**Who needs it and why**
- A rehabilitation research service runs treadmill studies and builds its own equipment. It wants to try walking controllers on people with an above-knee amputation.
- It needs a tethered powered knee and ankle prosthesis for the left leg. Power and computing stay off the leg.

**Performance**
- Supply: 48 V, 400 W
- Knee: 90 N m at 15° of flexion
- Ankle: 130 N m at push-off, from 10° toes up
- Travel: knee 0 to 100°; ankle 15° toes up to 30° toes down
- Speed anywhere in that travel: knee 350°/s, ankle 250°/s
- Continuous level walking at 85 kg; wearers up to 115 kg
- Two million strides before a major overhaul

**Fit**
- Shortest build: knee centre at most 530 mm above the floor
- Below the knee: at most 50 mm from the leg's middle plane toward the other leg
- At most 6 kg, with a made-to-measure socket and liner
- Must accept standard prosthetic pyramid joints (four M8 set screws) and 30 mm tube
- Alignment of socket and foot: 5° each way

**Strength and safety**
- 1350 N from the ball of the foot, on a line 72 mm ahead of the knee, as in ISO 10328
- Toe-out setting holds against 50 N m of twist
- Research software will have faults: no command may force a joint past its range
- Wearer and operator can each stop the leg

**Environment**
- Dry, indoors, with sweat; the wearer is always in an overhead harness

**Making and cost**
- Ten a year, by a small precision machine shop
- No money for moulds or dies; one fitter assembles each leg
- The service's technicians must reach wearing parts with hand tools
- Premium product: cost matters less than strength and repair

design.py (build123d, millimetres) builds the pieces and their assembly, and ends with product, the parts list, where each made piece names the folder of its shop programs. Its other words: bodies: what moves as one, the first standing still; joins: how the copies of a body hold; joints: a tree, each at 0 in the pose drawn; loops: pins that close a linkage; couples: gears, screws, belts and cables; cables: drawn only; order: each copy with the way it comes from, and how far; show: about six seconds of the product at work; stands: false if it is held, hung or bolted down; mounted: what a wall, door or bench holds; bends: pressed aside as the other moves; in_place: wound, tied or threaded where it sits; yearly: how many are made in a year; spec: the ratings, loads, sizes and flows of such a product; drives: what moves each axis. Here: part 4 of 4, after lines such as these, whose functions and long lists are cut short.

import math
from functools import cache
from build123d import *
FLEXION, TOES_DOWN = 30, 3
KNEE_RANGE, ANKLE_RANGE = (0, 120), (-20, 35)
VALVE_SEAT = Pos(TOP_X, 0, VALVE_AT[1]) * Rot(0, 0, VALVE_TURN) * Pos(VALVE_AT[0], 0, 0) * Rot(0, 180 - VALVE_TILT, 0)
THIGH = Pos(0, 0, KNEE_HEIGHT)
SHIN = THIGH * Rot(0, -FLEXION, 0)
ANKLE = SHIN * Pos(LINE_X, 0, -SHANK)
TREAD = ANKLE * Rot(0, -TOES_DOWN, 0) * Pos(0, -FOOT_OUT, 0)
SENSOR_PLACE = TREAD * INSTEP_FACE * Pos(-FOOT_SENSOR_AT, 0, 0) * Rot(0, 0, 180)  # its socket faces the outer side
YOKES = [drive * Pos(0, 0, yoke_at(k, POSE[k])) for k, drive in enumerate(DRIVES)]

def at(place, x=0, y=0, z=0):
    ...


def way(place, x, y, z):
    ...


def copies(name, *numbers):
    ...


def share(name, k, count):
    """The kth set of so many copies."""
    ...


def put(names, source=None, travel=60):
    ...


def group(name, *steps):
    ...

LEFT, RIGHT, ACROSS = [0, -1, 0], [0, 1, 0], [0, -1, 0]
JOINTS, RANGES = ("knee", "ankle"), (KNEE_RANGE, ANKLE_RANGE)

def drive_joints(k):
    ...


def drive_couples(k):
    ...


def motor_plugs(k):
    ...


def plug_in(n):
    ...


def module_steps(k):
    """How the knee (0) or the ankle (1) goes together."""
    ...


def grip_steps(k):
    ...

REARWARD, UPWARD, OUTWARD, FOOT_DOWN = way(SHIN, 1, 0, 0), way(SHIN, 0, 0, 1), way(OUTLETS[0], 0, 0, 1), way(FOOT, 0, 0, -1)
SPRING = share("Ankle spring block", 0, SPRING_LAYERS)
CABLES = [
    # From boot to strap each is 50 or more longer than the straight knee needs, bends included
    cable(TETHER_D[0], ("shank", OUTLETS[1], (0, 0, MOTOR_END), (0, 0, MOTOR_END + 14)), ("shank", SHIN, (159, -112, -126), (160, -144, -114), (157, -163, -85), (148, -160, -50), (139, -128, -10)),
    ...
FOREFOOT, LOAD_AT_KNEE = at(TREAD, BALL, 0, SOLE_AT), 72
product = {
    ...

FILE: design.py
    "joints": [{"name": "knee", "type": "hinge", "on": "thigh", "moves": "shank", "at": at(THIGH), "axis": ACROSS, "range": [v - FLEXION for v in KNEE_RANGE]},
               {"name": "ankle", "type": "hinge", "on": "shank", "moves": "foot", "at": at(ANKLE), "axis": ACROSS, "range": [v - TOES_DOWN for v in ANKLE_RANGE]},
               *drive_joints(0), *drive_joints(1)],
    "loops": [{"between": [f"{joint} links", f"{joint} yoke"], "at": at(yoke), "axis": ACROSS} for joint, yoke in zip(JOINTS, YOKES)],
    "couples": [*drive_couples(0), *drive_couples(1)],
    "bends": [[layer, "Cross block-2"] for layer in SPRING],

    # Belt 14:42, lead 2, 0.85 efficient: the screws push with 0.8 kN at the lasting 5 A, and with 3.85 kN at the amplifiers' 24 A.
    # The crank's lever changes, so each drive is rated where stance loads it most: the knee at 15 degrees (231:1), the ankle at 10 toes up (344:1).
    #   Ankle, peak N m: 180 with the toes fully down, 162 at neutral, 140 at 10 degrees toes up, where the spring block adds 60.
    #   Level walking at 85 kg takes 5.7 A root mean square at the knee, 4.7 A at the ankle, and peaks of 13 A; the screws then last 5 and 3 million strides.
    #   The ankle's current and life are for a spring block that adds 80, and must be reckoned again for this one.
    #   At 115 kg it takes 7.4 A and peaks of 20 A, which the motors bear for a few minutes at a time.
    #   Beyond about 16 degrees toes up, it takes the wearer's weight to press the spring block further.
    "drives": [{"joint": "knee", "by": ["Motor stator-1", "Motor rotor-1"], "rated": 19, "peak": 94, "speed": 400, "brake": False},
               {"joint": "ankle", "by": ["Motor stator-2", "Motor rotor-2"], "rated": 29, "peak": 140, "speed": 300, "brake": False}],
    "cables": CABLES,
    "order": [
        group("pylon", put("Pylon-1"), put("Load cell gauge-1", UPWARD, 50), put("Wire bush-1", RIGHT, 10), put("Load cell socket-1", RIGHT, 10)),
        group("extension stop", put("Cross block-1"), put("Extension buffer-1", UPWARD, 15), put("Limit switch-1", REARWARD, 15), put(copies("Switch screw", 1, 2), REARWARD, 15), plug_in(6)),
        group("panel", put("Connector panel-1"), put(["Signal socket-1", "Motor socket-1"], OUTWARD, 20), put(["Socket nut-1", "Motor socket nut-1"], [-v for v in OUTWARD], 15)),
        group("connector box", put("Connector box-1"), put("@panel", OUTWARD, 20), put(share("Panel screw", 0, 4), OUTWARD, 15)),
        group("cover", put("Board cover-1"), put(["Stop button-1", "Light pipe-1"], LEFT, 20), put("Stop button nut-1", RIGHT, 20)),
        group("foot", put(["Foot keel-1", *copies("Leaf bolt", 1, 2)]), put("Sole-1", way(TREAD, 0, 0, -1), 20), put("Foot force sensor-1", way(SENSOR_PLACE, 0, 0, 1), 10)),
        *module_steps(0), *module_steps(1),
        group("socket", put("Socket-1"), put("Receiver-1", [0, 0, -1], 25), put(share("Socket sleeve", 0, 4), [0, 0, 1], 280), put("Socket plate-1", [0, 0, 1], 280), put(share("Socket screw", 0, 4), [0, 0, 1], 280),
              put("Suction valve-1", way(THIGH * VALVE_SEAT, 0, 0, 1), 15), put("Liner-1", [0, 0, 1], 280)),
        put("@ankle"), put("@pylon", UPWARD, 30), *grip_steps(1), put("@knee", UPWARD, 40), put(copies("Pinch screw", 1), LEFT, 30),
        *motor_plugs(1), plug_in(3), plug_in(4),
        put("@socket", [0, 0, 1], 30), *grip_steps(0), put(["Signal plug-1", "Motor plug-1"], OUTWARD, 20), {"put": ["Tether strap-1"], "in_place": "wound"}],
    "show": [{"move": {"knee": 35, "ankle": -8}, "seconds": 0.8}, {"move": {"knee": -28, "ankle": -6}, "seconds": 1}, {"move": {"knee": -16, "ankle": -4}, "seconds": 0.5},
             {"move": {"knee": -24, "ankle": -13}, "seconds": 0.7}, {"move": {"knee": 0, "ankle": -8}, "seconds": 0.4}, {"move": {"knee": 18, "ankle": 15}, "seconds": 0.5},
             {"move": {"knee": 52, "ankle": 29}, "seconds": 1}, {"move": {"knee": 0, "ankle": 0}, "seconds": 1.1}],
    "stands": False,
    "mounted": ["Socket-1", "Liner-1"],
    "spec": {"grams": 4800, "volts": 48, "watts": 400,
             "loads": [{"on": "Sole-1", "newtons": 1350, "at": FOREFOOT, "way": list((Vector(at(SHIN, -LOAD_AT_KNEE)) - Vector(FOREFOOT)).normalized())},
                       {"joint": "knee", "newton_metres": 90}, {"joint": "ankle", "newton_metres": 130}]},
}
